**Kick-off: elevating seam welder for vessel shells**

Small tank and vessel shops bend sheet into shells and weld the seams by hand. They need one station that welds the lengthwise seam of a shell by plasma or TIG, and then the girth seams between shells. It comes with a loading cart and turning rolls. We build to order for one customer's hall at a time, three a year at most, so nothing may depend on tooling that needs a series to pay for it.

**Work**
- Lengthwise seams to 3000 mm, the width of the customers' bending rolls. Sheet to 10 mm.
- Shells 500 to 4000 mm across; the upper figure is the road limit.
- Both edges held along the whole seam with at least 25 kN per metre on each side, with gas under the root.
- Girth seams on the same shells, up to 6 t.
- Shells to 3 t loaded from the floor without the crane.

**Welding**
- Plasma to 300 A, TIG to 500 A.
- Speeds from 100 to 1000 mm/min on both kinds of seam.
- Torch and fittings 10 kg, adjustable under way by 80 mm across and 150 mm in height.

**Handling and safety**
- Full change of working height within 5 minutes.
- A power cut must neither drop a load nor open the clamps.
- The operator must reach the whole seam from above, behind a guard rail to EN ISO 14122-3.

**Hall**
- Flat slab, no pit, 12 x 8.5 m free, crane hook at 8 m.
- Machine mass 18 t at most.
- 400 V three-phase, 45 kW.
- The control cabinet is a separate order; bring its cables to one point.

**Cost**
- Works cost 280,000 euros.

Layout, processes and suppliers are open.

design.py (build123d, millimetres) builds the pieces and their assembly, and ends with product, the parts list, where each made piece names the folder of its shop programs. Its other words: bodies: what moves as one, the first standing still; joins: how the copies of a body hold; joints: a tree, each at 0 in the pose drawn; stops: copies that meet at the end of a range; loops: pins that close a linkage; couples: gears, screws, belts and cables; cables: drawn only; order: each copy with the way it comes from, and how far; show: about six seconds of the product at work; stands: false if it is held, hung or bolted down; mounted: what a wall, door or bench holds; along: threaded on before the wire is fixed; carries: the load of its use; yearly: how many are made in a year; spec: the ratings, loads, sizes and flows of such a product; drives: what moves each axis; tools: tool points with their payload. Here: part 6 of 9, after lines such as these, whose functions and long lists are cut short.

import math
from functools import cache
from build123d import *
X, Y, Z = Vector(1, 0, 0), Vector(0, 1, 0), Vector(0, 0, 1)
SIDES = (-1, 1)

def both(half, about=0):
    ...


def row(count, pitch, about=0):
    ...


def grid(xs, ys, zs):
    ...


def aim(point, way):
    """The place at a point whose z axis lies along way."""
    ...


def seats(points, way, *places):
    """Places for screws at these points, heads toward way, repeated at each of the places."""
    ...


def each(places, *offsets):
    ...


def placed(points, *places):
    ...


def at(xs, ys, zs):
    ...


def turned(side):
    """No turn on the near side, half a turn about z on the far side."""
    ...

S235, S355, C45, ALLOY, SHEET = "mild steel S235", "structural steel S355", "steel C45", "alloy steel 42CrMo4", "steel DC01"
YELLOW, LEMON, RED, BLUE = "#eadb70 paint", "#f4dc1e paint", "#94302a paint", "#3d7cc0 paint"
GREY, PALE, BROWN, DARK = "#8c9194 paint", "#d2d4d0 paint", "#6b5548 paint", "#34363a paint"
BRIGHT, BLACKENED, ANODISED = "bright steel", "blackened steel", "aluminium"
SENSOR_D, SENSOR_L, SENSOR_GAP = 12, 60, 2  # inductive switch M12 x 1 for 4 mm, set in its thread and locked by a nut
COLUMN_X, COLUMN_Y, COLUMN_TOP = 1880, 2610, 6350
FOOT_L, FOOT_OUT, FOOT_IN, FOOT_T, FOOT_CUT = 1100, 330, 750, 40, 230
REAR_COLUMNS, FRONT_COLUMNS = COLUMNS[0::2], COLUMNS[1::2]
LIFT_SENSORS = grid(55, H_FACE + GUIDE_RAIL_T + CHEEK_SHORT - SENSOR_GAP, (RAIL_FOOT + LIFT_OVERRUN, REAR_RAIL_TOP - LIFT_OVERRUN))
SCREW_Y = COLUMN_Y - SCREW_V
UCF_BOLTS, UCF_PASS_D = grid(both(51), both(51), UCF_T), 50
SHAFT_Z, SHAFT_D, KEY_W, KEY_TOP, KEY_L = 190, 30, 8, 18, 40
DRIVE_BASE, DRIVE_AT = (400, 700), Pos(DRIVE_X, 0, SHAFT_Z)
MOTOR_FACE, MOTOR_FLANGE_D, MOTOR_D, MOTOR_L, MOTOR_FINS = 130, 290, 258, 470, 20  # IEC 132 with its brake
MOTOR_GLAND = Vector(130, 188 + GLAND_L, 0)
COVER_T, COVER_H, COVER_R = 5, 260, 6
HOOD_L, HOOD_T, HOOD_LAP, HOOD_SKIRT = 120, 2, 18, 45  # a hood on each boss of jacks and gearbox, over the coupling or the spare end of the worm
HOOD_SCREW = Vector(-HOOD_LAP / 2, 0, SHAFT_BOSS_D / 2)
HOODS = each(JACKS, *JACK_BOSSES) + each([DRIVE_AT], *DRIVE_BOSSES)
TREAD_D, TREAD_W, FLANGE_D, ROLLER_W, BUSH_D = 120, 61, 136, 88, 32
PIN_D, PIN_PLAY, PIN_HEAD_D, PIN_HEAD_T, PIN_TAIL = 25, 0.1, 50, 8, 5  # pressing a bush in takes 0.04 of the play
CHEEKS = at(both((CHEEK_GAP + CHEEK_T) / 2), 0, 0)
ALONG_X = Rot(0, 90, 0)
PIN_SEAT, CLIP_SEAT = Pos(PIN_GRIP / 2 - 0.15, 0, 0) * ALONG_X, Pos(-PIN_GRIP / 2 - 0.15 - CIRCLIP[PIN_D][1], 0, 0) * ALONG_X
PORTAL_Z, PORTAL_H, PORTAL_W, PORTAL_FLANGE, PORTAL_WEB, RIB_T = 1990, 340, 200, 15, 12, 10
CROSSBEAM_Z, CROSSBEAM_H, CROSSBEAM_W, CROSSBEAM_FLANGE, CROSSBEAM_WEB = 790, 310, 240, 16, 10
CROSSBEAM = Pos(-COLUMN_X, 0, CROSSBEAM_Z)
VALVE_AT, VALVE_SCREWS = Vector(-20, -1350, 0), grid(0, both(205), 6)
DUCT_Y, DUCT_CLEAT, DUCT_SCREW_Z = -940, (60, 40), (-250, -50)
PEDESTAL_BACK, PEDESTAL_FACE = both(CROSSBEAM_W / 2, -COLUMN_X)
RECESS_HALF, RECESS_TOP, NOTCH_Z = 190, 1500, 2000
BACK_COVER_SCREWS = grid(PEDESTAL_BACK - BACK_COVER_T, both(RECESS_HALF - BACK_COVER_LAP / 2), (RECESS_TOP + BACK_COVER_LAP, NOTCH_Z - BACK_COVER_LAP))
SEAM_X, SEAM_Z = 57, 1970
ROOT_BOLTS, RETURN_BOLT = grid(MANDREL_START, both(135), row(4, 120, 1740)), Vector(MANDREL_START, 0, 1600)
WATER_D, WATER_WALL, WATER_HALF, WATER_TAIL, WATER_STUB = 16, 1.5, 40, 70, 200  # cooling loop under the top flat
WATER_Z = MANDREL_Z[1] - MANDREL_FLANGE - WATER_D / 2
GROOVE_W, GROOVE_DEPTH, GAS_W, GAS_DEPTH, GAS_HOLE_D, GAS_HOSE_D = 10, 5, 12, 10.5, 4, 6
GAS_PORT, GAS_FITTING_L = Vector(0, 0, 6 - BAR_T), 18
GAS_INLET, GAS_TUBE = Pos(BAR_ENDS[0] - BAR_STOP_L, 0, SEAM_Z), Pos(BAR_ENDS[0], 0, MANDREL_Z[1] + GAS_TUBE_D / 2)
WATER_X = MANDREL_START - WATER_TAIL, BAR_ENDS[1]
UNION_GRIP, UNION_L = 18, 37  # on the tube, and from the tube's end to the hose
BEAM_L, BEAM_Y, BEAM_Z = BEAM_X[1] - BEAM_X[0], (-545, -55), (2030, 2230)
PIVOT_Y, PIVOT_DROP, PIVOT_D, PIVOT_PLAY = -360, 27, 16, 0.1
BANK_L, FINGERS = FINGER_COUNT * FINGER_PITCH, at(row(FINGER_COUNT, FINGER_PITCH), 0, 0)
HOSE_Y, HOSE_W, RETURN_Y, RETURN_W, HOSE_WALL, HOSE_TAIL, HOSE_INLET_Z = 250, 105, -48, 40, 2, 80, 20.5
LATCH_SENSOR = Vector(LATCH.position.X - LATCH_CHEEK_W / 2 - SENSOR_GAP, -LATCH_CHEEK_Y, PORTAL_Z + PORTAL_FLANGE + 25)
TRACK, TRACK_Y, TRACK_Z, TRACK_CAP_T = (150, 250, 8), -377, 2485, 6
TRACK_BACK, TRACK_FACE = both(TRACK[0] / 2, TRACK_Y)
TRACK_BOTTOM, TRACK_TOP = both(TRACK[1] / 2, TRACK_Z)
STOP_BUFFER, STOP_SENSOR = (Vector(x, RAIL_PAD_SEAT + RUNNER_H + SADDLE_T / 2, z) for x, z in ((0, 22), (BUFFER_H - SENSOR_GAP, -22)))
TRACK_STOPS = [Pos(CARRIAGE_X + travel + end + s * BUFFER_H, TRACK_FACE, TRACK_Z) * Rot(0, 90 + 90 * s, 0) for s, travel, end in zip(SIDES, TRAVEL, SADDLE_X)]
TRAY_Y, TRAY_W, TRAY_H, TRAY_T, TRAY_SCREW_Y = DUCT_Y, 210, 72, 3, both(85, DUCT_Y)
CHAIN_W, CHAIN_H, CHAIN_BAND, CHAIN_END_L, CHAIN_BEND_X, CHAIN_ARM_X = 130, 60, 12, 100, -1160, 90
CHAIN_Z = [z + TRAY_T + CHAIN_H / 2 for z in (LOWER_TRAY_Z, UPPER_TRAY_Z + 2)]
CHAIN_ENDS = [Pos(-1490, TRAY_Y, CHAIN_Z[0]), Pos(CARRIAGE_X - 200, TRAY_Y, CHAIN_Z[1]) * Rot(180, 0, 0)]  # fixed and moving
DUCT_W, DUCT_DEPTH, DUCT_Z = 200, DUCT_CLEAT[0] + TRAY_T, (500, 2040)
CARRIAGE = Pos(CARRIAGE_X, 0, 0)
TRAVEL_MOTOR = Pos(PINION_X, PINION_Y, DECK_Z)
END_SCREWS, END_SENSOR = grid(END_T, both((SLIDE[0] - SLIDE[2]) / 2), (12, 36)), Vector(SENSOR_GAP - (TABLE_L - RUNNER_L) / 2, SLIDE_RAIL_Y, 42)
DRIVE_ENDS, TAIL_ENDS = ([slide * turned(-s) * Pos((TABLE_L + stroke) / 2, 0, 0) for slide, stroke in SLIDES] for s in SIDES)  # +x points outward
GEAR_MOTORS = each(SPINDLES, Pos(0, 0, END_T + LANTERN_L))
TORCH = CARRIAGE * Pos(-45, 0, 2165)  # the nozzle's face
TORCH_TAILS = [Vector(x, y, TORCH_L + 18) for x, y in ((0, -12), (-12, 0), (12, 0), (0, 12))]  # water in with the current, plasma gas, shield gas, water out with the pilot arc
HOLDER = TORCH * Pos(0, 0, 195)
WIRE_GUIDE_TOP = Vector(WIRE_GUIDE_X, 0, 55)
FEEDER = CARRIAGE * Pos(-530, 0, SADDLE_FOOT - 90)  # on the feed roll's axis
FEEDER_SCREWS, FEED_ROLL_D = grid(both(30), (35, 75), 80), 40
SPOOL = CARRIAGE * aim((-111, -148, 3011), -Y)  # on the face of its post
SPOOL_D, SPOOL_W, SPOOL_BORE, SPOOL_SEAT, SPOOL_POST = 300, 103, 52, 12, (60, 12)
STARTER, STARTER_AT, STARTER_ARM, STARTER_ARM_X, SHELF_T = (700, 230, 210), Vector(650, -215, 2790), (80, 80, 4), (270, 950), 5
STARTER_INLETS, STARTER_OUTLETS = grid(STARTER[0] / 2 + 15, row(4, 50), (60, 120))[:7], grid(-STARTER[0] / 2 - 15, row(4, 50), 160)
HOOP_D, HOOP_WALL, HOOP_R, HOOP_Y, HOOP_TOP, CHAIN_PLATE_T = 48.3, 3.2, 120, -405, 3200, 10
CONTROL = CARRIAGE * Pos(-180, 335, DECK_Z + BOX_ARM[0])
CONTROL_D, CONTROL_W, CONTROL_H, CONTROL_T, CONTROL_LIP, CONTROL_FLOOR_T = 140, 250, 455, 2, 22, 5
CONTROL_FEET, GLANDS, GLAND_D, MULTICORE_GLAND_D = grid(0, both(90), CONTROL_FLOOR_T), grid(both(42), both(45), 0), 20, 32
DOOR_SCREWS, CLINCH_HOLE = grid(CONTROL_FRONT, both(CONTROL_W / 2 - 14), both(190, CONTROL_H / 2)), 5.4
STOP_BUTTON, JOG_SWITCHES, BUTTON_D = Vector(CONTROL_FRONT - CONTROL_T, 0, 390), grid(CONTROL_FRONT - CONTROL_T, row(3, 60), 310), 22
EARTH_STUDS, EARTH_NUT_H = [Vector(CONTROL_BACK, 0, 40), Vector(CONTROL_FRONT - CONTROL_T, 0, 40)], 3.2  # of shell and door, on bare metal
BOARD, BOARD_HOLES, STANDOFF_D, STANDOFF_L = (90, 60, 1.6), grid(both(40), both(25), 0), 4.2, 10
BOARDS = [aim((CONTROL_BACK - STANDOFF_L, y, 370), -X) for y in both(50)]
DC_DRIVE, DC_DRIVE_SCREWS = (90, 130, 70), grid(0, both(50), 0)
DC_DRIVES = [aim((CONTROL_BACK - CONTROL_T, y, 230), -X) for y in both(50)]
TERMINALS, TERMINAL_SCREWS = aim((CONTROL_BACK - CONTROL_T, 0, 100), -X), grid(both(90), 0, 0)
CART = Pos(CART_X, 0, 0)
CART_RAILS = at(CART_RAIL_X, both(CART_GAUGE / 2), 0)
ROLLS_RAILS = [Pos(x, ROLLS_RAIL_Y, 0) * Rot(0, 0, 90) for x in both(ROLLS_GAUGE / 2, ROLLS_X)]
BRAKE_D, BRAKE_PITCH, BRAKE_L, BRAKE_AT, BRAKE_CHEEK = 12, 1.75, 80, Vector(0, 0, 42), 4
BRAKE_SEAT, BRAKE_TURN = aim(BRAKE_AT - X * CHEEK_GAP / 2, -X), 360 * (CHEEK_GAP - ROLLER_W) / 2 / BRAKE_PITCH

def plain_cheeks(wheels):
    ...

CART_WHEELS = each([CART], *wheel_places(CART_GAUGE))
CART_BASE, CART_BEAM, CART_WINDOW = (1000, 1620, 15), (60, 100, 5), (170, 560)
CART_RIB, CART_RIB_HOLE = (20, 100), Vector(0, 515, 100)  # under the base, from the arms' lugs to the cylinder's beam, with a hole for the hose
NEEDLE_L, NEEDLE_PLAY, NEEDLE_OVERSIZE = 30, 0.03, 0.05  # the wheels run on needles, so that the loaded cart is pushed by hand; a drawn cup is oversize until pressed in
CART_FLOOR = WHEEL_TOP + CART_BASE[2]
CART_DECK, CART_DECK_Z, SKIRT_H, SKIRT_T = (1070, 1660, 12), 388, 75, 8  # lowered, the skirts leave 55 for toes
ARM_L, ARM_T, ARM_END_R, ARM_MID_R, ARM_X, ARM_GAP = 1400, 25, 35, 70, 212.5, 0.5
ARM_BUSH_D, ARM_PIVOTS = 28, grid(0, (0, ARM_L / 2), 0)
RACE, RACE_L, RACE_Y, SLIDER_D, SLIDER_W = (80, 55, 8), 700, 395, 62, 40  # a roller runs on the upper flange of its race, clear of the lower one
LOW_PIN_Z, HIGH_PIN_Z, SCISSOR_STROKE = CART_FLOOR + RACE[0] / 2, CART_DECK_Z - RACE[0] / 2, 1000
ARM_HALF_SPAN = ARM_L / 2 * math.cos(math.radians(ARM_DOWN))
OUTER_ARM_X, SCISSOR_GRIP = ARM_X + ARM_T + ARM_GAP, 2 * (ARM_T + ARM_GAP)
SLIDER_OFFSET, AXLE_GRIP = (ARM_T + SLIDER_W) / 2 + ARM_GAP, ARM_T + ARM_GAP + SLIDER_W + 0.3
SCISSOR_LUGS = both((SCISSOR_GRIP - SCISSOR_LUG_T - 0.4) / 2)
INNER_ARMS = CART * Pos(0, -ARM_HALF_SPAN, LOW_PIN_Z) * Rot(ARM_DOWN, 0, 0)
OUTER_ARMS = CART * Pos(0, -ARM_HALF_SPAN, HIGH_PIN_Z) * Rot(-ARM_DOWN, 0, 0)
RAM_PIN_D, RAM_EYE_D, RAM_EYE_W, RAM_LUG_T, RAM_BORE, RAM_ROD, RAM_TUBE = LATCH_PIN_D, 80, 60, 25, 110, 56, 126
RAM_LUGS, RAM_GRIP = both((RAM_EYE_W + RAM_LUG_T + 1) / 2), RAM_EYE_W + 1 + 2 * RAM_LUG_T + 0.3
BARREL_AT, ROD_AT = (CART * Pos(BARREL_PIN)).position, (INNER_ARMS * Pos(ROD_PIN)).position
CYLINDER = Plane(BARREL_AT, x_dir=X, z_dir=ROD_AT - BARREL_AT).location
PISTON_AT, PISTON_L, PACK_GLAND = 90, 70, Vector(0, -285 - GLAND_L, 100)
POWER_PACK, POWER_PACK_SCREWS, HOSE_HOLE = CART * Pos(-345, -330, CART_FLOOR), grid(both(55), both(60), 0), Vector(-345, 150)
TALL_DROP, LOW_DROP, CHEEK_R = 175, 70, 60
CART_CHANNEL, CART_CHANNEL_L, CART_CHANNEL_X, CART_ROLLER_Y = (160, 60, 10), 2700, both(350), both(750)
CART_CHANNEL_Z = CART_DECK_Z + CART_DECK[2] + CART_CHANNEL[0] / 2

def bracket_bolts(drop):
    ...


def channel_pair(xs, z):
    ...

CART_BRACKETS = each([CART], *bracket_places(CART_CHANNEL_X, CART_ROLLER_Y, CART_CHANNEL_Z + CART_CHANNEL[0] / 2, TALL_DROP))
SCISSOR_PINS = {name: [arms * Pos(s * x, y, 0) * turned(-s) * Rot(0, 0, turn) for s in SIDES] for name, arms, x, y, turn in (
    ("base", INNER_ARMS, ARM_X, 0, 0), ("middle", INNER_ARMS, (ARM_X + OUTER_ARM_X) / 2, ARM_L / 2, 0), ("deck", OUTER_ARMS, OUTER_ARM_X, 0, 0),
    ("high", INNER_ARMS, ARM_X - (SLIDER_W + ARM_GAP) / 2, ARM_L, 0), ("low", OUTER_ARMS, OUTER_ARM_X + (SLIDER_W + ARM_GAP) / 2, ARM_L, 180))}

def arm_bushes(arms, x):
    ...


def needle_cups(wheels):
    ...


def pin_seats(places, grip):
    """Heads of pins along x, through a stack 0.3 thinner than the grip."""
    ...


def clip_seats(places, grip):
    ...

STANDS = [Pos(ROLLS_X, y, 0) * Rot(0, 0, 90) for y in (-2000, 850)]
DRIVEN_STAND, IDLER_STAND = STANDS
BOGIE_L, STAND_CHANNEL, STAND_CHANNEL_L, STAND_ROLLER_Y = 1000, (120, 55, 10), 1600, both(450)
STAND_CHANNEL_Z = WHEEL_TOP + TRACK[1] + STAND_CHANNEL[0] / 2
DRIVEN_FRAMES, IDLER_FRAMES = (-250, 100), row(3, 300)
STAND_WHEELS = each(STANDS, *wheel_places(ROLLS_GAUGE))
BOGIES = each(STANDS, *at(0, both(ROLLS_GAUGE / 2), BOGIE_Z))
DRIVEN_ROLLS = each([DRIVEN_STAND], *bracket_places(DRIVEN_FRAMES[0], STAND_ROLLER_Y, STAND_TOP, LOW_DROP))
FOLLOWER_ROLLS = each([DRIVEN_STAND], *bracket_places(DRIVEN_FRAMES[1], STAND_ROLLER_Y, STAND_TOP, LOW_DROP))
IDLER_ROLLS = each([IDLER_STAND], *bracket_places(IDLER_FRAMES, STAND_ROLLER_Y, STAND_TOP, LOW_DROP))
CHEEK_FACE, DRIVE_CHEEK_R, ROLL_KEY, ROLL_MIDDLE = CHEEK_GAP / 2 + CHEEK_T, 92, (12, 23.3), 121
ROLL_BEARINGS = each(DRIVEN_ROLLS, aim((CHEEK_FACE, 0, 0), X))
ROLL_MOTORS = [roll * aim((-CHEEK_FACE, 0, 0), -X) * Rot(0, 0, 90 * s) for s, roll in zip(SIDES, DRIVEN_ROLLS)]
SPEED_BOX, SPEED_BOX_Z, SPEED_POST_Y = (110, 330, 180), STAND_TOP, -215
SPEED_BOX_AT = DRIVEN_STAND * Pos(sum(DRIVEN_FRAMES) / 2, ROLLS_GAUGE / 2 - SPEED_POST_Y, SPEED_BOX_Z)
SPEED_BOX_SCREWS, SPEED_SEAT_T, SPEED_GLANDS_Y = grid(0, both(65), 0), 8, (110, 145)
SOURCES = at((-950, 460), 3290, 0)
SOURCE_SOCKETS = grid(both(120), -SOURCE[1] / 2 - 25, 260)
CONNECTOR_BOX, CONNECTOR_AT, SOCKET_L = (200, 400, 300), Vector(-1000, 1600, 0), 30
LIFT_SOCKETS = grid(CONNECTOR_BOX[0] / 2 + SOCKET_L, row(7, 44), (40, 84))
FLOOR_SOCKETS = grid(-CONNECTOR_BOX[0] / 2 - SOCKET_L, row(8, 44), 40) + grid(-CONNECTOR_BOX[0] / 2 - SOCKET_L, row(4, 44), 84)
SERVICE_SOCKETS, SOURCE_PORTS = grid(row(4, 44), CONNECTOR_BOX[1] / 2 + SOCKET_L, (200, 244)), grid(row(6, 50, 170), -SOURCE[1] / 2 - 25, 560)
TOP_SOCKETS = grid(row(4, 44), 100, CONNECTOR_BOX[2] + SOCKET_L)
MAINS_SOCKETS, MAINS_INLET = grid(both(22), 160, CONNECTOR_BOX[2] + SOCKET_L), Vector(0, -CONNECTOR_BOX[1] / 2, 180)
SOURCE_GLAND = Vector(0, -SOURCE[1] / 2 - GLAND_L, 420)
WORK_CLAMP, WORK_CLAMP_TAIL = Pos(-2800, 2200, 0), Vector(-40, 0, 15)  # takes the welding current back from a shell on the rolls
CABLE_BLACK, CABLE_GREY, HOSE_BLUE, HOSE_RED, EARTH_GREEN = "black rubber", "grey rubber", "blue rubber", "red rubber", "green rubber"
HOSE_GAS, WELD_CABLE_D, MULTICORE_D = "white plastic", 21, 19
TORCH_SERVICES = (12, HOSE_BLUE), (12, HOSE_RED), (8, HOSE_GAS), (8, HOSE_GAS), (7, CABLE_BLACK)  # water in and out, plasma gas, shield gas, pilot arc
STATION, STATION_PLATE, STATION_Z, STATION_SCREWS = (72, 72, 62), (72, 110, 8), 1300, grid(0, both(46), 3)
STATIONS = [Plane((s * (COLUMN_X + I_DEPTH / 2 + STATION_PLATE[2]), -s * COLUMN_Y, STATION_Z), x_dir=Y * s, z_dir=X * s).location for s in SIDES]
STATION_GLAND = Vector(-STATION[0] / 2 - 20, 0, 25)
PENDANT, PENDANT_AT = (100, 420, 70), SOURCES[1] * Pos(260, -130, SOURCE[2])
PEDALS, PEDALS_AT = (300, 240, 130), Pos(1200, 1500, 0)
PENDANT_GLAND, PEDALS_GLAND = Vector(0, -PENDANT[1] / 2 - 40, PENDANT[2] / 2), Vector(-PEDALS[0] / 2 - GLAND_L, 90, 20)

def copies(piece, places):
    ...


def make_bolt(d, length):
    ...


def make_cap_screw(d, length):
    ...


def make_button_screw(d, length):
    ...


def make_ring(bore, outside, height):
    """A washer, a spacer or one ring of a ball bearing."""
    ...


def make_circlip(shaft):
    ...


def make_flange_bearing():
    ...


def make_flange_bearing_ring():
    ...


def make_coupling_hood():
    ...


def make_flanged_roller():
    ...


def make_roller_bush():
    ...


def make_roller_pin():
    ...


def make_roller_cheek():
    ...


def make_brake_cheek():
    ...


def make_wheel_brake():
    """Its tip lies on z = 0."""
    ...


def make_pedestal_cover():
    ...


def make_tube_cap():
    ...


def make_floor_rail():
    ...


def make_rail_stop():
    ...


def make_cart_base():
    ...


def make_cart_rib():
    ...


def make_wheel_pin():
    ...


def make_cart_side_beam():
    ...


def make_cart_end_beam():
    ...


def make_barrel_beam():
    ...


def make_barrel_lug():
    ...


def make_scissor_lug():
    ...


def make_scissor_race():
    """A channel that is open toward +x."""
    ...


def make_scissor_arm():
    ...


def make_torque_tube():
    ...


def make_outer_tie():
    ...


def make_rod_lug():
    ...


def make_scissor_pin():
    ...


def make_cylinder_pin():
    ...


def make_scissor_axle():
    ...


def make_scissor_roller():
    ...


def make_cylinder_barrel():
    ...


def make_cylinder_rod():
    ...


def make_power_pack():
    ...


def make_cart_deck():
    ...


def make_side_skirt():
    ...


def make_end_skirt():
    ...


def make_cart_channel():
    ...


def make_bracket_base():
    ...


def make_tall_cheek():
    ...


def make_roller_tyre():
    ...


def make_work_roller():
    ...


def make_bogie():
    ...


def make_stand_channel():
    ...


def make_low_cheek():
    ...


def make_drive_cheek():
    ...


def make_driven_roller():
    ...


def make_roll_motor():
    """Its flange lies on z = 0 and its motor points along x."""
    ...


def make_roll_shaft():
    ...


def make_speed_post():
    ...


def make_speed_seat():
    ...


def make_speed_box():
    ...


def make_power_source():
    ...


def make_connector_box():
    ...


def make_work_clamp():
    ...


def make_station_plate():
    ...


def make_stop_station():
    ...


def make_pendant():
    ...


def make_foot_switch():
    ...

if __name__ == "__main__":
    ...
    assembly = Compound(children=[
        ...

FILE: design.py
        *copies(make_button_screw(4, 6), seats(DOOR_SCREWS, -X, CONTROL * Pos(-CONTROL_T, 0, 0))),  # Button screw M4x6
        # Floor rails
        *copies(make_floor_rail(), CART_RAILS + ROLLS_RAILS),  # Floor rail
        *copies(make_rail_stop(), each(CART_RAILS + ROLLS_RAILS, *map(turned, SIDES))),  # Rail stop
        # Scissor cart
        CART * make_cart_base(),  # Cart base-1
        CART * make_barrel_beam(),  # Barrel beam-1
        *copies(make_cart_rib(), each([CART], *at(both(ARM_X), 0, 0))),  # Cart rib
        *copies(make_barrel_lug(), each([CART], *at(RAM_LUGS, 0, 0))),  # Barrel lug
        *copies(make_roller_cheek(), plain_cheeks(CART_WHEELS)),  # Wheel cheek
        each(CART_WHEELS, *CHEEKS)[BRAKE_CHEEK] * make_brake_cheek(),  # Brake cheek-1
        CART_WHEELS[BRAKE_CHEEK // 2] * BRAKE_SEAT * make_wheel_brake(),  # Wheel brake-1
        *copies(make_scissor_lug(), [CART * Pos(s * ARM_X + x, -ARM_HALF_SPAN, LOW_PIN_Z) for s in SIDES for x in SCISSOR_LUGS]),  # Scissor lug
        *copies(make_flanged_roller(), each(CART_WHEELS, ALONG_X)),  # Flanged roller
        *copies(make_ring(PIN_D, BUSH_D + NEEDLE_OVERSIZE, NEEDLE_L), needle_cups(CART_WHEELS)),  # Needle cup
        *copies(make_wheel_pin(), each(CART_WHEELS, PIN_SEAT)),  # Wheel pin
        *copies(make_circlip(25), each(CART_WHEELS, CLIP_SEAT)),  # Circlip 25
        *copies(make_scissor_arm(), each([INNER_ARMS], *at(both(ARM_X), 0, 0))),  # Scissor arm
        INNER_ARMS * make_torque_tube(),  # Torque tube-1
        *copies(make_rod_lug(), each([INNER_ARMS], *at(RAM_LUGS, 0, 0))),  # Rod lug
        *copies(make_ring(PIN_D, ARM_BUSH_D + 0.06, ARM_T), arm_bushes(INNER_ARMS, ARM_X)),  # Arm bush
        *copies(make_scissor_arm(), each([OUTER_ARMS], *at(both(OUTER_ARM_X), 0, 0))),  # Scissor arm
        OUTER_ARMS * make_outer_tie(),  # Outer tie-1
        *copies(make_ring(PIN_D, ARM_BUSH_D + 0.06, ARM_T), arm_bushes(OUTER_ARMS, OUTER_ARM_X)),  # Arm bush
        *copies(make_scissor_pin(), pin_seats(SCISSOR_PINS["middle"], SCISSOR_GRIP - 0.1)),  # Scissor pin
        *copies(make_circlip(25), clip_seats(SCISSOR_PINS["middle"], SCISSOR_GRIP - 0.1)),  # Circlip 25
        *copies(make_scissor_roller(), each([INNER_ARMS], *each(at(both(ARM_X - SLIDER_OFFSET), ARM_L, 0), ALONG_X))),  # Scissor roller
        *copies(make_ring(PIN_D, ARM_BUSH_D + 0.06, SLIDER_W), seats(grid(both(ARM_X - SLIDER_OFFSET, -SLIDER_W / 2), ARM_L, 0), X, INNER_ARMS)),  # Roller liner
        *copies(make_scissor_axle(), pin_seats(SCISSOR_PINS["high"], AXLE_GRIP)),  # Scissor axle
        *copies(make_circlip(25), clip_seats(SCISSOR_PINS["high"], AXLE_GRIP)),  # Circlip 25
        *copies(make_scissor_roller(), each([OUTER_ARMS], *each(at(both(OUTER_ARM_X + SLIDER_OFFSET), ARM_L, 0), ALONG_X))),  # Scissor roller
        *copies(make_ring(PIN_D, ARM_BUSH_D + 0.06, SLIDER_W), seats(grid(both(OUTER_ARM_X + SLIDER_OFFSET, -SLIDER_W / 2), ARM_L, 0), X, OUTER_ARMS)),  # Roller liner
        *copies(make_scissor_axle(), pin_seats(SCISSOR_PINS["low"], AXLE_GRIP)),  # Scissor axle
        *copies(make_circlip(25), clip_seats(SCISSOR_PINS["low"], AXLE_GRIP)),  # Circlip 25
        *copies(make_scissor_pin(), pin_seats(SCISSOR_PINS["base"], SCISSOR_GRIP - 0.1)),  # Scissor pin
        *copies(make_circlip(25), clip_seats(SCISSOR_PINS["base"], SCISSOR_GRIP - 0.1)),  # Circlip 25
        *copies(make_scissor_race(), [CART * Pos(s * (OUTER_ARM_X + ARM_T / 2 + ARM_GAP + RACE[1]), RACE_Y, LOW_PIN_Z) * turned(s) for s in SIDES]),  # Scissor race
        *copies(make_cart_side_beam(), each([CART], *at(both((CART_BASE[0] - CART_BEAM[0]) / 2), 0, 0))),  # Cart side beam
        *copies(make_cart_end_beam(), each([CART], *at(0, both((CART_BASE[1] - CART_BEAM[0]) / 2), 0))),  # Cart end beam
        CYLINDER * make_cylinder_barrel(),  # Cylinder barrel-1
        CYLINDER * make_cylinder_rod(),  # Cylinder rod-1
        *copies(make_cylinder_pin(), pin_seats([Pos(BARREL_AT)], RAM_GRIP)),  # Cylinder pin
        *copies(make_circlip(40), clip_seats([Pos(BARREL_AT)], RAM_GRIP)),  # Circlip 40
        *copies(make_cylinder_pin(), pin_seats([Pos(ROD_AT)], RAM_GRIP)),  # Cylinder pin
        *copies(make_circlip(40), clip_seats([Pos(ROD_AT)], RAM_GRIP)),  # Circlip 40
        POWER_PACK * make_power_pack(),  # Power pack-1
        *copies(make_bolt(8, 25), seats(POWER_PACK_SCREWS, -Z, POWER_PACK * Pos(0, 0, -CART_BASE[2]))),  # Bolt M8x25
        *copies(make_scissor_race(), [CART * Pos(s * (ARM_X - ARM_T / 2 - ARM_GAP - RACE[1]), RACE_Y, HIGH_PIN_Z) * turned(-s) for s in SIDES]),  # Scissor race
        *copies(make_scissor_lug(), [CART * Pos(s * OUTER_ARM_X + x, -ARM_HALF_SPAN, HIGH_PIN_Z) * Rot(180, 0, 0) for s in SIDES for x in SCISSOR_LUGS]),  # Scissor lug
        *copies(make_scissor_pin(), pin_seats(SCISSOR_PINS["deck"], SCISSOR_GRIP - 0.1)),  # Scissor pin
        *copies(make_circlip(25), clip_seats(SCISSOR_PINS["deck"], SCISSOR_GRIP - 0.1)),  # Circlip 25
        CART * make_cart_deck(),  # Cart deck-1
        *copies(make_side_skirt(), each([CART], *at(both((CART_DECK[0] - SKIRT_T) / 2), 0, 0))),  # Side skirt
        *copies(make_end_skirt(), each([CART], *at(0, both((CART_DECK[1] - SKIRT_T) / 2), 0))),  # End skirt
        *copies(make_cart_channel(), each([CART], *channel_pair(CART_CHANNEL_X, CART_CHANNEL_Z))),  # Cart channel
        *copies(make_bracket_base(), each(CART_BRACKETS, Pos(0, -TALL_DROP, 0))),  # Bracket base
        *copies(make_tall_cheek(), each(CART_BRACKETS, *CHEEKS)),  # Tall cheek
        *copies(make_work_roller(), each(CART_BRACKETS, ALONG_X)),  # Work roller
        *copies(make_roller_bush(), each(CART_BRACKETS, ALONG_X)),  # Roller bush
        *copies(make_roller_tyre(), each(CART_BRACKETS, ALONG_X)),  # Roller tyre
        *copies(make_roller_pin(), each(CART_BRACKETS, PIN_SEAT)),  # Roller pin
        *copies(make_circlip(25), each(CART_BRACKETS, CLIP_SEAT)),  # Circlip 25
        *copies(make_bolt(10, 20), seats(bracket_bolts(TALL_DROP), Y, *CART_BRACKETS)),  # Bolt M10x20
        # Turning rolls
        *copies(make_bogie(), BOGIES[0:2]),  # Bogie
        *copies(make_tube_cap(), each(BOGIES[0:2], *[aim(X * s * (BOGIE_L / 2 - TRACK_CAP_T), X * s) for s in SIDES])),  # Bogie cap
        *copies(make_roller_cheek(), plain_cheeks(STAND_WHEELS[0:4])),  # Wheel cheek
        each(STAND_WHEELS[0:4], *CHEEKS)[BRAKE_CHEEK] * make_brake_cheek(),  # Brake cheek-2
        STAND_WHEELS[BRAKE_CHEEK // 2] * BRAKE_SEAT * make_wheel_brake(),  # Wheel brake-2
        *copies(make_stand_channel(), each([STANDS[0]], *channel_pair(DRIVEN_FRAMES, STAND_CHANNEL_Z))),  # Stand channel
        *copies(make_flanged_roller(), each(STAND_WHEELS[0:4], ALONG_X)),  # Flanged roller
        *copies(make_ring(PIN_D, BUSH_D + NEEDLE_OVERSIZE, NEEDLE_L), needle_cups(STAND_WHEELS[0:4])),  # Needle cup
        *copies(make_wheel_pin(), each(STAND_WHEELS[0:4], PIN_SEAT)),  # Wheel pin
        *copies(make_circlip(25), each(STAND_WHEELS[0:4], CLIP_SEAT)),  # Circlip 25
        *copies(make_bracket_base(), each(DRIVEN_ROLLS, Pos(0, -LOW_DROP, 0))),  # Bracket base
        *copies(make_drive_cheek(), each(DRIVEN_ROLLS, *CHEEKS)),  # Drive cheek
        *copies(make_driven_roller(), each(ROLL_MOTORS, Pos(0, 0, -CHEEK_FACE))),  # Driven roller
        *copies(make_roller_tyre(), each(ROLL_MOTORS, Pos(0, 0, -CHEEK_FACE))),  # Roller tyre
        *copies(make_roll_motor(), ROLL_MOTORS),  # Roll motor
        *copies(make_roll_shaft(), ROLL_MOTORS),  # Roll shaft
        *copies(make_flange_bearing(), ROLL_BEARINGS),  # Flange bearing
        *copies(make_flange_bearing_ring(), ROLL_BEARINGS),  # Flange bearing ring
        *copies(make_bolt(14, 35), [seat for pair in zip(ROLL_MOTORS, ROLL_BEARINGS) for seat in seats(UCF_BOLTS, Z, *pair)]),  # Bolt M14x35
        *copies(make_bolt(10, 20), seats(bracket_bolts(LOW_DROP), Y, *DRIVEN_ROLLS)),  # Bolt M10x20
        *copies(make_bracket_base(), each(FOLLOWER_ROLLS, Pos(0, -LOW_DROP, 0))),  # Bracket base
        *copies(make_low_cheek(), each(FOLLOWER_ROLLS, *CHEEKS)),  # Low cheek
        *copies(make_work_roller(), each(FOLLOWER_ROLLS, ALONG_X)),  # Work roller
        *copies(make_roller_bush(), each(FOLLOWER_ROLLS, ALONG_X)),  # Roller bush
        *copies(make_roller_tyre(), each(FOLLOWER_ROLLS, ALONG_X)),  # Roller tyre
        *copies(make_roller_pin(), each(FOLLOWER_ROLLS, PIN_SEAT)),  # Roller pin
        *copies(make_circlip(25), each(FOLLOWER_ROLLS, CLIP_SEAT)),  # Circlip 25
        *copies(make_bolt(10, 20), seats(bracket_bolts(LOW_DROP), Y, *FOLLOWER_ROLLS)),  # Bolt M10x20
        SPEED_BOX_AT * make_speed_post(),  # Speed post-1
        SPEED_BOX_AT * make_speed_seat(),  # Speed seat-1
        SPEED_BOX_AT * make_speed_box(),  # Speed box-1
        *copies(make_bolt(8, 20), seats(SPEED_BOX_SCREWS, -Z, SPEED_BOX_AT * Pos(0, 0, -SPEED_SEAT_T))),  # Bolt M8x20
        *copies(make_bogie(), BOGIES[2:4]),  # Bogie
        *copies(make_tube_cap(), each(BOGIES[2:4], *[aim(X * s * (BOGIE_L / 2 - TRACK_CAP_T), X * s) for s in SIDES])),  # Bogie cap
        *copies(make_roller_cheek(), plain_cheeks(STAND_WHEELS[4:8])),  # Wheel cheek
        each(STAND_WHEELS[4:8], *CHEEKS)[BRAKE_CHEEK] * make_brake_cheek(),  # Brake cheek-3
        STAND_WHEELS[4 + BRAKE_CHEEK // 2] * BRAKE_SEAT * make_wheel_brake(),  # Wheel brake-3
        *copies(make_stand_channel(), each([STANDS[1]], *channel_pair(IDLER_FRAMES, STAND_CHANNEL_Z))),  # Stand channel
        *copies(make_flanged_roller(), each(STAND_WHEELS[4:8], ALONG_X)),  # Flanged roller
        *copies(make_ring(PIN_D, BUSH_D + NEEDLE_OVERSIZE, NEEDLE_L), needle_cups(STAND_WHEELS[4:8])),  # Needle cup
        *copies(make_wheel_pin(), each(STAND_WHEELS[4:8], PIN_SEAT)),  # Wheel pin
        *copies(make_circlip(25), each(STAND_WHEELS[4:8], CLIP_SEAT)),  # Circlip 25
        *copies(make_bracket_base(), each(IDLER_ROLLS, Pos(0, -LOW_DROP, 0))),  # Bracket base
        *copies(make_low_cheek(), each(IDLER_ROLLS, *CHEEKS)),  # Low cheek
        *copies(make_work_roller(), each(IDLER_ROLLS, ALONG_X)),  # Work roller
        *copies(make_roller_bush(), each(IDLER_ROLLS, ALONG_X)),  # Roller bush
        *copies(make_roller_tyre(), each(IDLER_ROLLS, ALONG_X)),  # Roller tyre
        *copies(make_roller_pin(), each(IDLER_ROLLS, PIN_SEAT)),  # Roller pin
        *copies(make_circlip(25), each(IDLER_ROLLS, CLIP_SEAT)),  # Circlip 25
        *copies(make_bolt(10, 20), seats(bracket_bolts(LOW_DROP), Y, *IDLER_ROLLS)),  # Bolt M10x20
        # Supply
        SOURCES[0] * make_power_source(),  # Plasma source-1
        SOURCES[1] * make_power_source(),  # TIG source-1
        Pos(CONNECTOR_AT) * make_connector_box(),  # Connector box-1
        WORK_CLAMP * make_work_clamp(),  # Work clamp-1
        # Guards, and controls at floor level
        *copies(make_coupling_hood(), HOODS),  # Coupling hood
        *copies(make_button_screw(6, 12), seats([HOOD_SCREW + Z * HOOD_T], Z, *HOODS)),  # Button screw M6x12
        Pos() * make_pedestal_cover(),  # Pedestal cover-1
        *copies(make_button_screw(8, 12), seats(BACK_COVER_SCREWS, -X)),  # Button screw M8x12
        *copies(make_station_plate(), STATIONS),  # Station plate
        *copies(make_stop_station(), STATIONS),  # Stop station
        *copies(make_cap_screw(5, 10), seats(STATION_SCREWS, Z, *STATIONS)),  # Cap screw M5x10
        PENDANT_AT * make_pendant(),  # Pendant-1
        PEDALS_AT * make_foot_switch(),  # Foot switch-1
    ])


def of(piece, *numbers):
    """Names of copies; a pair of numbers stands for all from the one to the other."""
    return [f"{piece}-{k}" for n in numbers for k in (range(n[0], n[1] + 1) if isinstance(n, tuple) else [n])]


def made(folder, material, finish, **more):
    return {"folder": folder, "material": material, "finish": finish, **more}


def bought(name, material, finish, grams, **more):
    return {"bought": name, "material": material, "finish": finish, "grams": grams, **more}


def tapped(d, pitch, points, way, depth):
    return [{"male": False, "d": d, "pitch": pitch, "from": list(Vector(p)), "to": list(Vector(p) + way * depth)} for p in points]


def stud(d, pitch, start, way, length):
    return {**tapped(d, pitch, [start], way, length)[0], "male": True}


def joined(how, first, second, *pairs):
    return [[f"{first}-{a}", f"{second}-{b}", how] for a, b in pairs]


def joint(kind, body, on, place, way, limits=None, name=None, **more):
    """A joint at a place, along that place's own direction way."""
    axis = (place * Pos(way)).position - place.position
    return {"name": name or body, "type": kind, "on": on, "moves": body, "at": list(place.position), "axis": list(axis), **({"range": limits} if limits else {}), **more}


def follows(follower, drive, ratio, first, second, **more):
    return {"follows": follower, "drive": drive, "between": [first, second], **({"ratio": ratio} if ratio else {}), **more}


def stop(name, value, first, second):
    return {"joint": name, "at": value, "between": [first, second]}


def put(names, way=None, travel=None, **more):
    return {"put": names, **({"from": list(way), "travel": travel} if travel else {}), **more}


def built_aside(name, steps, *way, **more):
    return [{"group": name, "steps": steps}, put(["@" + name], *way, **more)]

JACK_NAME = "screw jack 100 kN: worm gearbox 8:1 with rotating lead screw Tr60 x 9, bronze nut and safety nut"
LIFT_MOTOR_NAME = "brake motor IEC 132, 5.5 kW, 1450 rpm, 400 V, 11.4 A, brake 60 N m, with T bevel gearbox 3:1"

def nut_run_back(k, way):
    """A slide's nut is run along its screw, out of the way of the motor's screws."""
    return {name: list(way * 70) for name in of("Ball nut", k) + of("Nut block", k) + of("Cap screw M5x20", (8 * k - 7, 8 * k - 4))}


def scissor_roller_steps(way, *numbers):
    return [step for k in numbers for step in built_aside(f"scissor roller {k}", [put(of("Scissor roller", k), Z, 20), put(of("Roller liner", k), X, 50)], way, 90)]


def finger_steps(k):
    """A finger is made up on the bench and hung by one screw."""
    steps = [put(of("Finger", k), Z, 20), put(of("Pivot rod", k), X, 90), put(of("Pivot spacer", k), Z, 30)]
    return built_aside(f"finger {k}", steps, -Z, 60) + [put(of("Cap screw M8x45", k), -Z, 70)]


def cable(d, finish, *way, bend=None):
    """Straight runs with rounded corners; a body's name in the way says what carries the points after it."""
    bodies, points = [], []
    for item in way:
        if isinstance(item, str):
            body = item
        else:
            bodies.append(body)
            points.append(Vector(item))
    runs = [b - a for a, b in zip(points, points[1:])]
    room = [run.length * (0.9 if k in (0, len(runs) - 1) else 0.48) for k, run in enumerate(runs)]
    through = [(bodies[0], points[0], runs[0])]
    for k in range(1, len(runs)):
        reach = min(bend or 5 * d, room[k - 1], room[k])
        through += [(bodies[k], points[k] - runs[k - 1].normalized() * reach, runs[k - 1]), (bodies[k], points[k] + runs[k].normalized() * reach, runs[k])]
    through.append((bodies[-1], points[-1], runs[-1]))
    return {"d": d, "finish": finish, "through": [[name, [round(v, 1) for v in p], [round(v, 3) for v in run.normalized()]] for name, p, run in through]}


def on(place, *points):
    return placed(points, place)

def floor_cables():
    """From the sources to the connector box, and from there to what stands on the floor."""
    def inlet(k, d):
        p = CONNECTOR_AT + FLOOR_SOCKETS[k]
        return [(p.X - 200, p.Y, d / 2), p - X * 90, p]

    lines, over, stand = [], FOOT_T + COVER_H + 10, DRIVEN_STAND
    lanes = [CONNECTOR_AT.Y + p.Y for p in FLOOR_SOCKETS]
    # Behind the far cover and over it close to the column, where the lift's loop doesn't lie on them
    starts, ends = placed([SOURCE_SOCKETS[0], SOURCE_GLAND, SOURCE_SOCKETS[1]], *SOURCES), on(Pos(CONNECTOR_AT), TOP_SOCKETS[0], MAINS_SOCKETS[0], *TOP_SOCKETS[1:3], MAINS_SOCKETS[1], TOP_SOCKETS[3])
    for k, (start, end) in enumerate(zip(starts, ends)):
        (d, finish), x, y, z = (22, CABLE_GREY) if k % 3 == 1 else (WELD_CABLE_D, CABLE_BLACK), -1300 + 26 * k, 2690 - 26 * k, end.Z + 170 + 24 * k
        lines.append(cable(d, finish, "frame", start, (start.X, y, start.Z), (start.X, y, d / 2), (x, y, d / 2), (x, 2400, over + 4), (x, 1970, over + 4), (x, end.Y, z), (end.X, end.Y, z), end))
    # Beside them: from the plasma source the torch's water, gases and pilot arc, and from the TIG source its gas; and the remote lead of each
    services = [*TORCH_SERVICES, (10, CABLE_GREY), (8, HOSE_GAS), (10, CABLE_GREY)]
    for k, ((d, finish), start, end) in enumerate(zip(services, placed(SOURCE_PORTS, *SOURCES), on(Pos(CONNECTOR_AT), *SERVICE_SOCKETS))):
        x, y, z = -1150 + 14 * (k % 4), 2740 + 14 * (k % 4), d / 2 + 14 * (k // 4)
        lines.append(cable(d, finish, "frame", start, (start.X, y, start.Z), (start.X, y, z), (x, y, z), (x, 2400, over + z), (x, 1950, over + z), (end.X, 1950, end.Z), end))
    lines.append(cable(WELD_CABLE_D, CABLE_BLACK, "frame", *on(WORK_CLAMP, WORK_CLAMP_TAIL, (-450, 0, 11)), (WORK_CLAMP.position.X - 450, lanes[7], 11), *inlet(7, 22), bend=200))
    # The stop stations, the pedals and the pendant
    rear, front = (on(station, STATION_GLAND, STATION_GLAND - X * 40) for station in STATIONS)
    ways = ((7, [*front, (front[1].X, front[1].Y, FOOT_T + 4), (2200, -2580, FOOT_T + 4), (2480, -2580, FOOT_T + 4), (2560, -1750, 4), (-1440, -1750, 4), (-1440, lanes[8], 4)]),
            (7, [*on(PEDALS_AT, PEDALS_GLAND, PEDALS_GLAND - X * 80), (800, 1300, 4), (-1455, 1300, 4), (-1455, lanes[9], 4)]),
            (14, [*on(PENDANT_AT, PENDANT_GLAND, PENDANT_GLAND - Y * 150), (720, 2560, 7), (720, 2400, over), (720, 1950, over), (720, 1260, 7), (-1420, 1260, 7), (-1420, lanes[10], 7)]),
            (7, [*rear, (rear[1].X, rear[1].Y, FOOT_T + 4), (-2200, 2580, FOOT_T + 4), (-2480, 2580, FOOT_T + 4), (-2560, 2400, 4), (-2420, 1830, 4),
                 (-2340, 1830, over - 6), (-1960, 1830, over - 6), (-1880, lanes[11], 4)]))
    lines += [cable(d, CABLE_GREY, "frame", *way, *inlet(k + 8, d)) for k, (d, way) in enumerate(ways)]
    box = DRIVE_AT * Pos(MOTOR_GLAND + X * MOTOR_FACE)
    lines.append(cable(16, CABLE_BLACK, "frame", *on(box, (0, 0, 0), (0, 235, 0), (0, 235, 8 - SHAFT_Z)), (box.position.X, lanes[1], 8), *inlet(1, 16)))
    for k, (s, column, sensor) in enumerate((s, column, sensor) for s, column in zip(SIDES, REAR_COLUMNS) for sensor in LIFT_SENSORS):
        tail, lane, low, x = sensor - Y * SENSOR_L, 110 + 6 * k, FOOT_T + 3, -1700 + 6 * k
        lines.append(cable(5, CABLE_GREY, "frame", *on(column, tail, tail - Y * 40, (lane, tail.Y - 40, tail.Z), (lane, tail.Y - 40, low), (lane, 250 + 6 * k, low)),
                           (x, s * (COLUMN_Y - 250 - 6 * k), low), (x, s * (COLUMN_Y - 250 - 6 * k), over - 7), (x, s * 1990, over - 7), (x, s * 1990, low), (x, s * 1840, low),
                           (x + 200, s * 1780, 3), (x + 200, lanes[k + 3], 3), *inlet(k + 3, 5)))
    lines.append(cable(12, CABLE_BLACK, "cart", *on(POWER_PACK, PACK_GLAND, (0, -375, 100), (-115, -375, 120), (-115, 1230, 120)), (100, 900, 6),
                       "frame", (2900, 900, 6), (2900, 1100, 6), (-1480, 1100, 6), (-1480, lanes[0], 6), *inlet(0, 12)))
    lines.append(cable(12, CABLE_BLACK, "cart", *on(POWER_PACK, (0, 15, 180)), *on(CART, HOSE_HOLE + Z * (CART_FLOOR + 180), HOSE_HOLE + Z * CART_RIB_HOLE.Z, CART_RIB_HOLE + X * HOSE_HOLE.X,
                       CART_RIB_HOLE - X * 190), "cylinder", *on(CYLINDER, (-120, 0, PISTON_AT), (-RAM_TUBE / 2 - 14, 0, PISTON_AT))))
    supply, motors = SPEED_GLANDS_Y
    lines.append(cable(10, CABLE_BLACK, "driven stand", *on(SPEED_BOX_AT, (0, supply, -22), (0, supply, -103), (45, -100, -103), (45, -1655, -103), (45, -1655, 5 - SPEED_BOX_Z)),
                       "frame", (stand.position.X + 830, -3300, 5), (stand.position.X + 1000, -3300, 5), (stand.position.X + 1000, lanes[2], 5), *inlet(2, 10)))
    for s, motor in zip(SIDES, ROLL_MOTORS):
        turn = [(6 * s, motors, -22), (6 * s, motors, -85)] + ([(-45, -100, -85), (-45, -1815, -85)] if s < 0 else [(6, 260, -85)])
        lines.append(cable(10, CABLE_BLACK, "driven stand", *on(SPEED_BOX_AT, *turn), *on(motor, (540, 0, ROLL_MIDDLE), (447, 0, ROLL_MIDDLE))))
    return lines


def chain_run(y):
    """The bend of the energy chain, and the start of its upper run."""
    low, high = CHAIN_Z
    r = (high - low) / 2
    corners = [r / math.cos(math.radians(15)) * Vector(math.sin(a), 0, -math.cos(a)) for a in map(math.radians, row(6, 30, 90))]
    return [Vector(CHAIN_BEND_X, y, low + r) + corner for corner in corners] + ["carriage"]


def into_box(gland, offset, *inside):
    """Along the control arm and up through a gland."""
    p = GLANDS[gland] + Vector(offset)
    return on(CARRIAGE.inverse() * CONTROL, (p.X + offset[1], p.Y - 120, -80), p - Z * 80, p + Z * 50, *inside)


def lift_cables():
    """Fourteen lines lie in a loop on the floor and the far cover, which the lift takes up, and are tied under its outrigger and crossbeam."""
    under, valves = CROSSBEAM_Z - CROSSBEAM_H - 11, CROSSBEAM * Pos(VALVE_AT)

    def trunk(k, d, finish, y, *rest):
        socket, side, layer = CONNECTOR_AT + LIFT_SOCKETS[k], 22 * (k // 2 - 3), 22 * (k % 2)
        x, turn, lane, floor = side - COLUMN_X - 55, 400 - side, SCREW_Y - side, 11 + layer
        cover, low = FOOT_T + COVER_H + floor, under - layer
        return cable(d, finish, "frame", socket, socket + X * 200, (-450, CONNECTOR_AT.Y + side, floor), (turn, CONNECTOR_AT.Y + side, floor), (turn, 1800 - layer, floor),
                     (turn, 1930 - layer, cover), (turn, lane, cover), (-1080 + layer, lane, cover), "lift", (-1080 + layer, lane, low + 55), (-1380, lane, low + 55),
                     (-1520 + side / 2, lane, low), (x, 1715 - side / 2, low), (x, y, low), *rest)

    def to_head(k, d, finish, side, *rest):
        x, y, past_cleat = PEDESTAL_FACE + DUCT_DEPTH / 2, DUCT_Y + side, DUCT_Y + side + math.copysign((DUCT_CLEAT[1] + d) / 2, side)
        return trunk(k, d, finish, past_cleat, (x, past_cleat, under - 45), (x, past_cleat, 1000), (x, y, 1500), (x, y, CHAIN_Z[0]), *chain_run(y), *on(CARRIAGE, *rest))

    def over_hoop(side, x):
        y, back = TRAY_Y + side, (CARRIAGE.inverse() * CHAIN_ENDS[1]).position.X - 130
        return [(back, y, CHAIN_Z[1]), (back, y, CHAIN_Z[1] + 150), (x, y, CHAIN_Z[1] + 150), (x, y, HOOP_TOP - 20), (x, HOOP_Y + 50, HOOP_TOP - 20)]

    def to_recess(k, d, finish, y, x, *rest):
        back = PEDESTAL_BACK - 70
        return trunk(k, d, finish, y, (back, y, under - 22 * (k % 2)), (back, y, 950), (x, y, 1150), (x, y, RECESS_TOP + 100), *rest)

    lug = RETURN_BOLT + Vector(10.5, 0, -57)
    lines = [trunk(0, WELD_CABLE_D, CABLE_BLACK, 0, (-1670, 0, under), (-1670, 0, lug.Z - 75), lug - Z * 36, lug)]
    for y in both(CHAIN_H / 2 + 3, TRAY_Y):
        fixed, moving = (on(end, X * CHAIN_END_L / 2)[0] for end in CHAIN_ENDS)
        lines.append(cable(CHAIN_H, "black plastic", "lift", (fixed.X, y, fixed.Z), *chain_run(y), (moving.X, y, moving.Z)))
    leads = [(WELD_CABLE_D, CABLE_BLACK), *TORCH_SERVICES, (6, CABLE_GREY)]  # the last is for the valves
    for n, ((d, finish), k, side, x) in enumerate(zip(leads, (8, 10, 11, 7, 12, 13, 1), (-34, 12, 25, -9.5, 1, -18.5, -49), (52, 34, 21, 10, 1, -8, -16))):
        end, z = STARTER_AT + STARTER_INLETS[n], 3012 + 18 * n
        lines.append(to_head(k, d, finish, side, *over_hoop(side, x), (x, HOOP_Y + 50, z), (end.X + 90, HOOP_Y + 50, z), end + X * 90, end))
    below, above = GLANDS[0] - Z * 100, GLANDS[0] + Z * TERMINALS.position.Z
    lines.append(to_head(9, MULTICORE_D, CABLE_GREY, 42, *over_hoop(42, -30), (-30, HOOP_Y + 50, 2850), (-275, HOOP_Y + 50, 2850), (-275, -250, 2725),
                         *on(CARRIAGE.inverse() * CONTROL, below - Y * 160, below, above, (23, above.Y, above.Z))))
    riser, gas = -COLUMN_X - 40, on(GAS_INLET, GAS_PORT - X * GAS_FITTING_L)[0]
    for k, s, finish in ((4, -1, HOSE_BLUE), (5, 1, HOSE_RED)):
        lines.append(to_recess(k, WATER_D, finish, WATER_HALF * s, riser, (riser, s * WATER_HALF, WATER_Z), (WATER_X[0] - UNION_L, s * WATER_HALF, WATER_Z)))
    lines.append(to_recess(3, GAS_HOSE_D, HOSE_BLUE, 0, riser, (riser, 0, NOTCH_Z + 25), (-1700, 0, NOTCH_Z + 25), (-1660, 0, gas.Z), gas))
    for k, d, finish, y in ((2, 10, HOSE_BLUE, -150), (6, 10, CABLE_GREY, -60)):
        lines.append(trunk(k, d, finish, VALVE_AT.Y + y, (PEDESTAL_BACK - 40, VALVE_AT.Y + y, under), *on(valves, (PEDESTAL_BACK - 40 - valves.position.X, y, 35), (-45, y, 35))))
    # Air to the clamp and return hoses; those of the far side pass under the mandrel
    for k, (port, y) in enumerate(zip(row(4, 55, 60), (-PIVOT_Y - RETURN_Y, -PIVOT_Y - HOSE_Y, PIVOT_Y + HOSE_Y, PIVOT_Y + RETURN_Y))):
        end, x, z = Vector(SEAM_X - BANK_L / 2 - 4, y, BEAM_Z[0] - PIVOT_DROP + HOSE_INLET_Z), -1660 + 8 * k, 1380 if y > 0 else 1700 + 20 * k
        lines.append(cable(6, HOSE_BLUE, "lift", *on(valves, (55, port, 82), (110, port, 82)), (-1830 - 30 * k, -1150, 1150 + 60 * k), (-1880 - 30 * k, -800, z), (-1800, -600, z),
                           (x, -560, z), (x, y, z), (x, y, end.Z - 45), end - Vector(26, 0, 45), end - X * 26, end, bend=150))
    # The switches at the track's ends and at the latch are wired to the valve block's terminals
    back, top = TRACK_BACK - 3, TRACK_BOTTOM - 3
    rear, front = (on(stop, STOP_SENSOR - X * SENSOR_L)[0] for stop in TRACK_STOPS)
    latch = LATCH_SENSOR - X * SENSOR_L
    ends = ([(-1700, back + 40, top), (rear.X - 30, back + 40, top), (rear.X - 30, rear.Y, top), rear - X * 30, rear],
            [(-1700, BEAM_Y[0] - 3, BEAM_Z[1] + 8), (front.X - 60, BEAM_Y[0] - 3, BEAM_Z[1] + 8), (front.X - 60, front.Y, top - 20), (front.X + 22, front.Y, top), front + X * 22, front],
            [(-1700, BEAM_Y[0] - 9, BEAM_Z[1] + 2), (1700, BEAM_Y[0] - 9, BEAM_Z[1] + 2), (1700, BEAM_Y[0] - 9, PORTAL_Z - 3), (2000, BEAM_Y[0] - 9, PORTAL_Z - 3),
             (2000, BEAM_Y[0] - 9, latch.Z), (latch.X - 20, BEAM_Y[0] - 9, latch.Z), latch - X * 20, latch])
    for k, way in enumerate(ends):
        x, y = PEDESTAL_FACE + 10, DUCT_Y - 10 * k
        lines.append(cable(5, CABLE_GREY, "lift", *on(valves, (10 * k, 180, 30), (10 * k, y - VALVE_AT.Y, 30)), (x, y, 950), (x, y, way[0][2]), *way))
    return lines


def head_cables():
    """From the arc starter and the control box to torch, motors and switches."""
    box, starter = CARRIAGE.inverse() * CONTROL, Pos(STARTER_AT)
    terminal_z = TERMINALS.position.Z - 22

    def aboard(d, finish, *way, bend=None):
        return cable(d, finish, "carriage", *[item if isinstance(item, str) else on(CARRIAGE, item)[0] for item in way], bend=bend)

    def to_board(k, x, y):
        plug = on(BOARDS[k], (x, y, BOARD[2]))[0]
        return [(-15, plug.Y, 100), (-15, plug.Y, plug.Z), plug]

    def to_drive(k, y):
        plug = on(DC_DRIVES[k], (y, DC_DRIVE[1] / 2 - 20, DC_DRIVE[2]))[0]
        return [(-38, plug.Y, 100), (-38, plug.Y, plug.Z), plug]

    def tail(end):
        return on(CARRIAGE.inverse() * end, END_SENSOR + X * SENSOR_L, END_SENSOR + X * (SENSOR_L + 25))

    lines = []
    # Two water-cooled cables, for the current and the pilot arc, and the two gas hoses arch over the height slide
    for (d, finish), outlet, tail_at, y in zip(((10, HOSE_BLUE), (6, HOSE_GAS), (6, HOSE_GAS), (10, HOSE_RED)), STARTER_OUTLETS, TORCH_TAILS, row(4, 11)):
        start, end = on(starter, outlet)[0], on(CARRIAGE.inverse() * TORCH, tail_at)[0]
        lines.append(aboard(d, finish, start, start - X * 60, (start.X - 60, start.Y, 3400 + y), (end.X - 40, y - 130, 3400 + y), "torch slide", (end.X - 40, y, 2900), end + Z * 200, end, bend=200))
    feeder, spool = CARRIAGE.inverse() * FEEDER, (CARRIAGE.inverse() * SPOOL * Pos(0, SPOOL_D / 2 - 13, SPOOL_SEAT + SPOOL_W / 2)).position
    inlet, outlet = on(feeder, *grid(both(70), 0, FEED_ROLL_D / 2 + 0.6))
    guide = on(CARRIAGE.inverse() * HOLDER, WIRE_GUIDE_TOP)[0]
    lines.append(aboard(4, "white plastic", spool, (-820, spool.Y, spool.Z), (-820, 0, inlet.Z), inlet, bend=450))
    lines.append(aboard(5, "white plastic", outlet, outlet + X * 130, "torch slide", guide + Vector(-200, 0, 220), guide + Z * 220, guide, bend=150))
    # Motors and switches
    travel = on(TRAVEL_MOTOR, (36, -265, 62))[0]
    lines.append(aboard(7, CABLE_BLACK, travel, travel - Y * 40, (-290, travel.Y - 40, 2725), (-290, -200, 2725), *into_box(1, (0, -2.8), *to_drive(0, 20))))
    lines.append(aboard(5, CABLE_BLACK, *on(feeder, (-205, 55, 35), (-235, 55, 35), (-235, 55, 125), (-30, 55, 125), (-30, -220, 125), (215, -220, 125)), (-315, -220, 2725),
                        *into_box(1, (0, 3.6), *to_drive(1, 20))))
    ways = ([(165, -590, 2810), (-40, -500, 2810), (-40, -100, 2725)], [(215, -370, 2800), (-30, -370, 2800), (-30, -105, 2725)], [(115, 150, 2725)],
            [(48, 130, 3600), (110, 130, 3250), "carriage", (110, 220, 2725)], [(38, 140, 3380), (116, 140, 3250), "carriage", (116, 230, 2725)],
            [(38, 150, 2900), "carriage", (122, 240, 2725)])
    for k, gland in enumerate((2, 3)):
        body = ("carriage", "cross slide")[k]
        motor = on(CARRIAGE.inverse() * GEAR_MOTORS[k], (0, 0, 172), (0, 0, 212))
        lines.append(aboard(6, CABLE_BLACK, body, *motor, *ways[3 * k], *into_box(gland, (-3, 0), *to_board(k, -7.6, 21))))
        for n, end in enumerate((DRIVE_ENDS[k], TAIL_ENDS[k])):
            offset = (2.8, 4.8 * n - 2.4)
            lines.append(aboard(4, CABLE_GREY, body, *tail(end), *ways[3 * k + n + 1], *into_box(gland, offset, GLANDS[gland] + Vector(*offset, terminal_z))))
    # In the box: from the terminals to the drives, the boards, the stop button and the jog switches
    rises = [to_drive(k, -20)[1:] for k in (0, 1)] + [to_board(k, x, y)[1:] for k in (0, 1) for x, y in ((22.5, 21), (1.9, -23))]
    rises += [[p + X * 65, p + X * 45] for p in (STOP_BUTTON, *JOG_SWITCHES)]
    for k, way in enumerate(sorted(rises, key=lambda way: Vector(way[0]).Y)):
        y, top = row(10, 14)[k], Vector(way[0])
        lines.append(aboard(4, CABLE_GREY, *on(box, (23, y, terminal_z + 22), (top.X, y, terminal_z + 22), (top.X, top.Y + 10, top.Z - 30), *way)))
    # Earth: from its terminal to the shell's stud, and on to the door's with slack for taking the door off
    shell, door = EARTH_STUDS[0] - X * 8, EARTH_STUDS[1] + X * 8
    lines.append(aboard(3, EARTH_GREEN, *on(box, (23, 77, terminal_z + 22), (-5, 77, terminal_z + 22), (-5, 77, shell.Z), shell + Y * 77, shell + Y * 2)))
    lines.append(aboard(3, EARTH_GREEN, *on(box, shell - Y * 2, shell - Y * 110, (30, -110, shell.Z), (30, -110, 200), (-30, -110, 200), (-30, -110, door.Z), door - Y * 110, door - Y * 2)))
    return lines


product = {
    "name": "Four-column elevating plasma and TIG seam welder",
    "yearly": 3,
    "stands": False,
    "pieces": {
        "Circlip 10": bought("shaft circlip DIN 471 10 x 1", "spring steel", BLACKENED, 0.4, flexible=True),
        "Circlip 25": bought("shaft circlip DIN 471 25 x 1.2", "spring steel", BLACKENED, 2, flexible=True),
        "Circlip 40": bought("shaft circlip DIN 471 40 x 1.75", "spring steel", BLACKENED, 6, flexible=True),
        "Lock nut": {"bought": "ISO4035 M12x1"},
        "Sensor": bought("inductive proximity switch M12 x 1, 24 V PNP, 4 mm", "brass", "nickel", 35, threads=[stud(SENSOR_D, 1, (0, 0, 0), -Z, SENSOR_L - 10)]),
        "Column foot": made("column_foot", S235, BROWN),
        "Anchor post": made("anchor_post", S235, RED),
        "Column web": made("column_web", S235, YELLOW),
        "Column flange": made("column_flange", S235, YELLOW),
        "Column tie flange": made("column_tie_flange", S235, YELLOW),
        "Mast back": made("mast_back", S235, YELLOW),
        "Mast web": made("mast_web", S235, YELLOW),
        "Rear mast face": made("rear_mast_face", S235, YELLOW),
        "Front mast face": made("front_mast_face", S235, YELLOW),
        "Mast stiffener": made("mast_stiffener", S235, YELLOW),
        "Rear guide rail": made("rear_guide_rail", S355, BRIGHT),
        "Front guide rail": made("front_guide_rail", S355, BRIGHT),
        "Stool bearer": made("stool_bearer", S235, RED),
        "Stool plate": made("stool_plate", S235, RED),
        "Cover cleat": made("cover_cleat", S235, RED),
        "Lift stop": made("lift_stop", S235, YELLOW),
        "Bolt M16x25": {"bought": "ISO4017 M16x25"},
        "Cap screw M12x70": {"bought": "ISO4762 M12x70"},
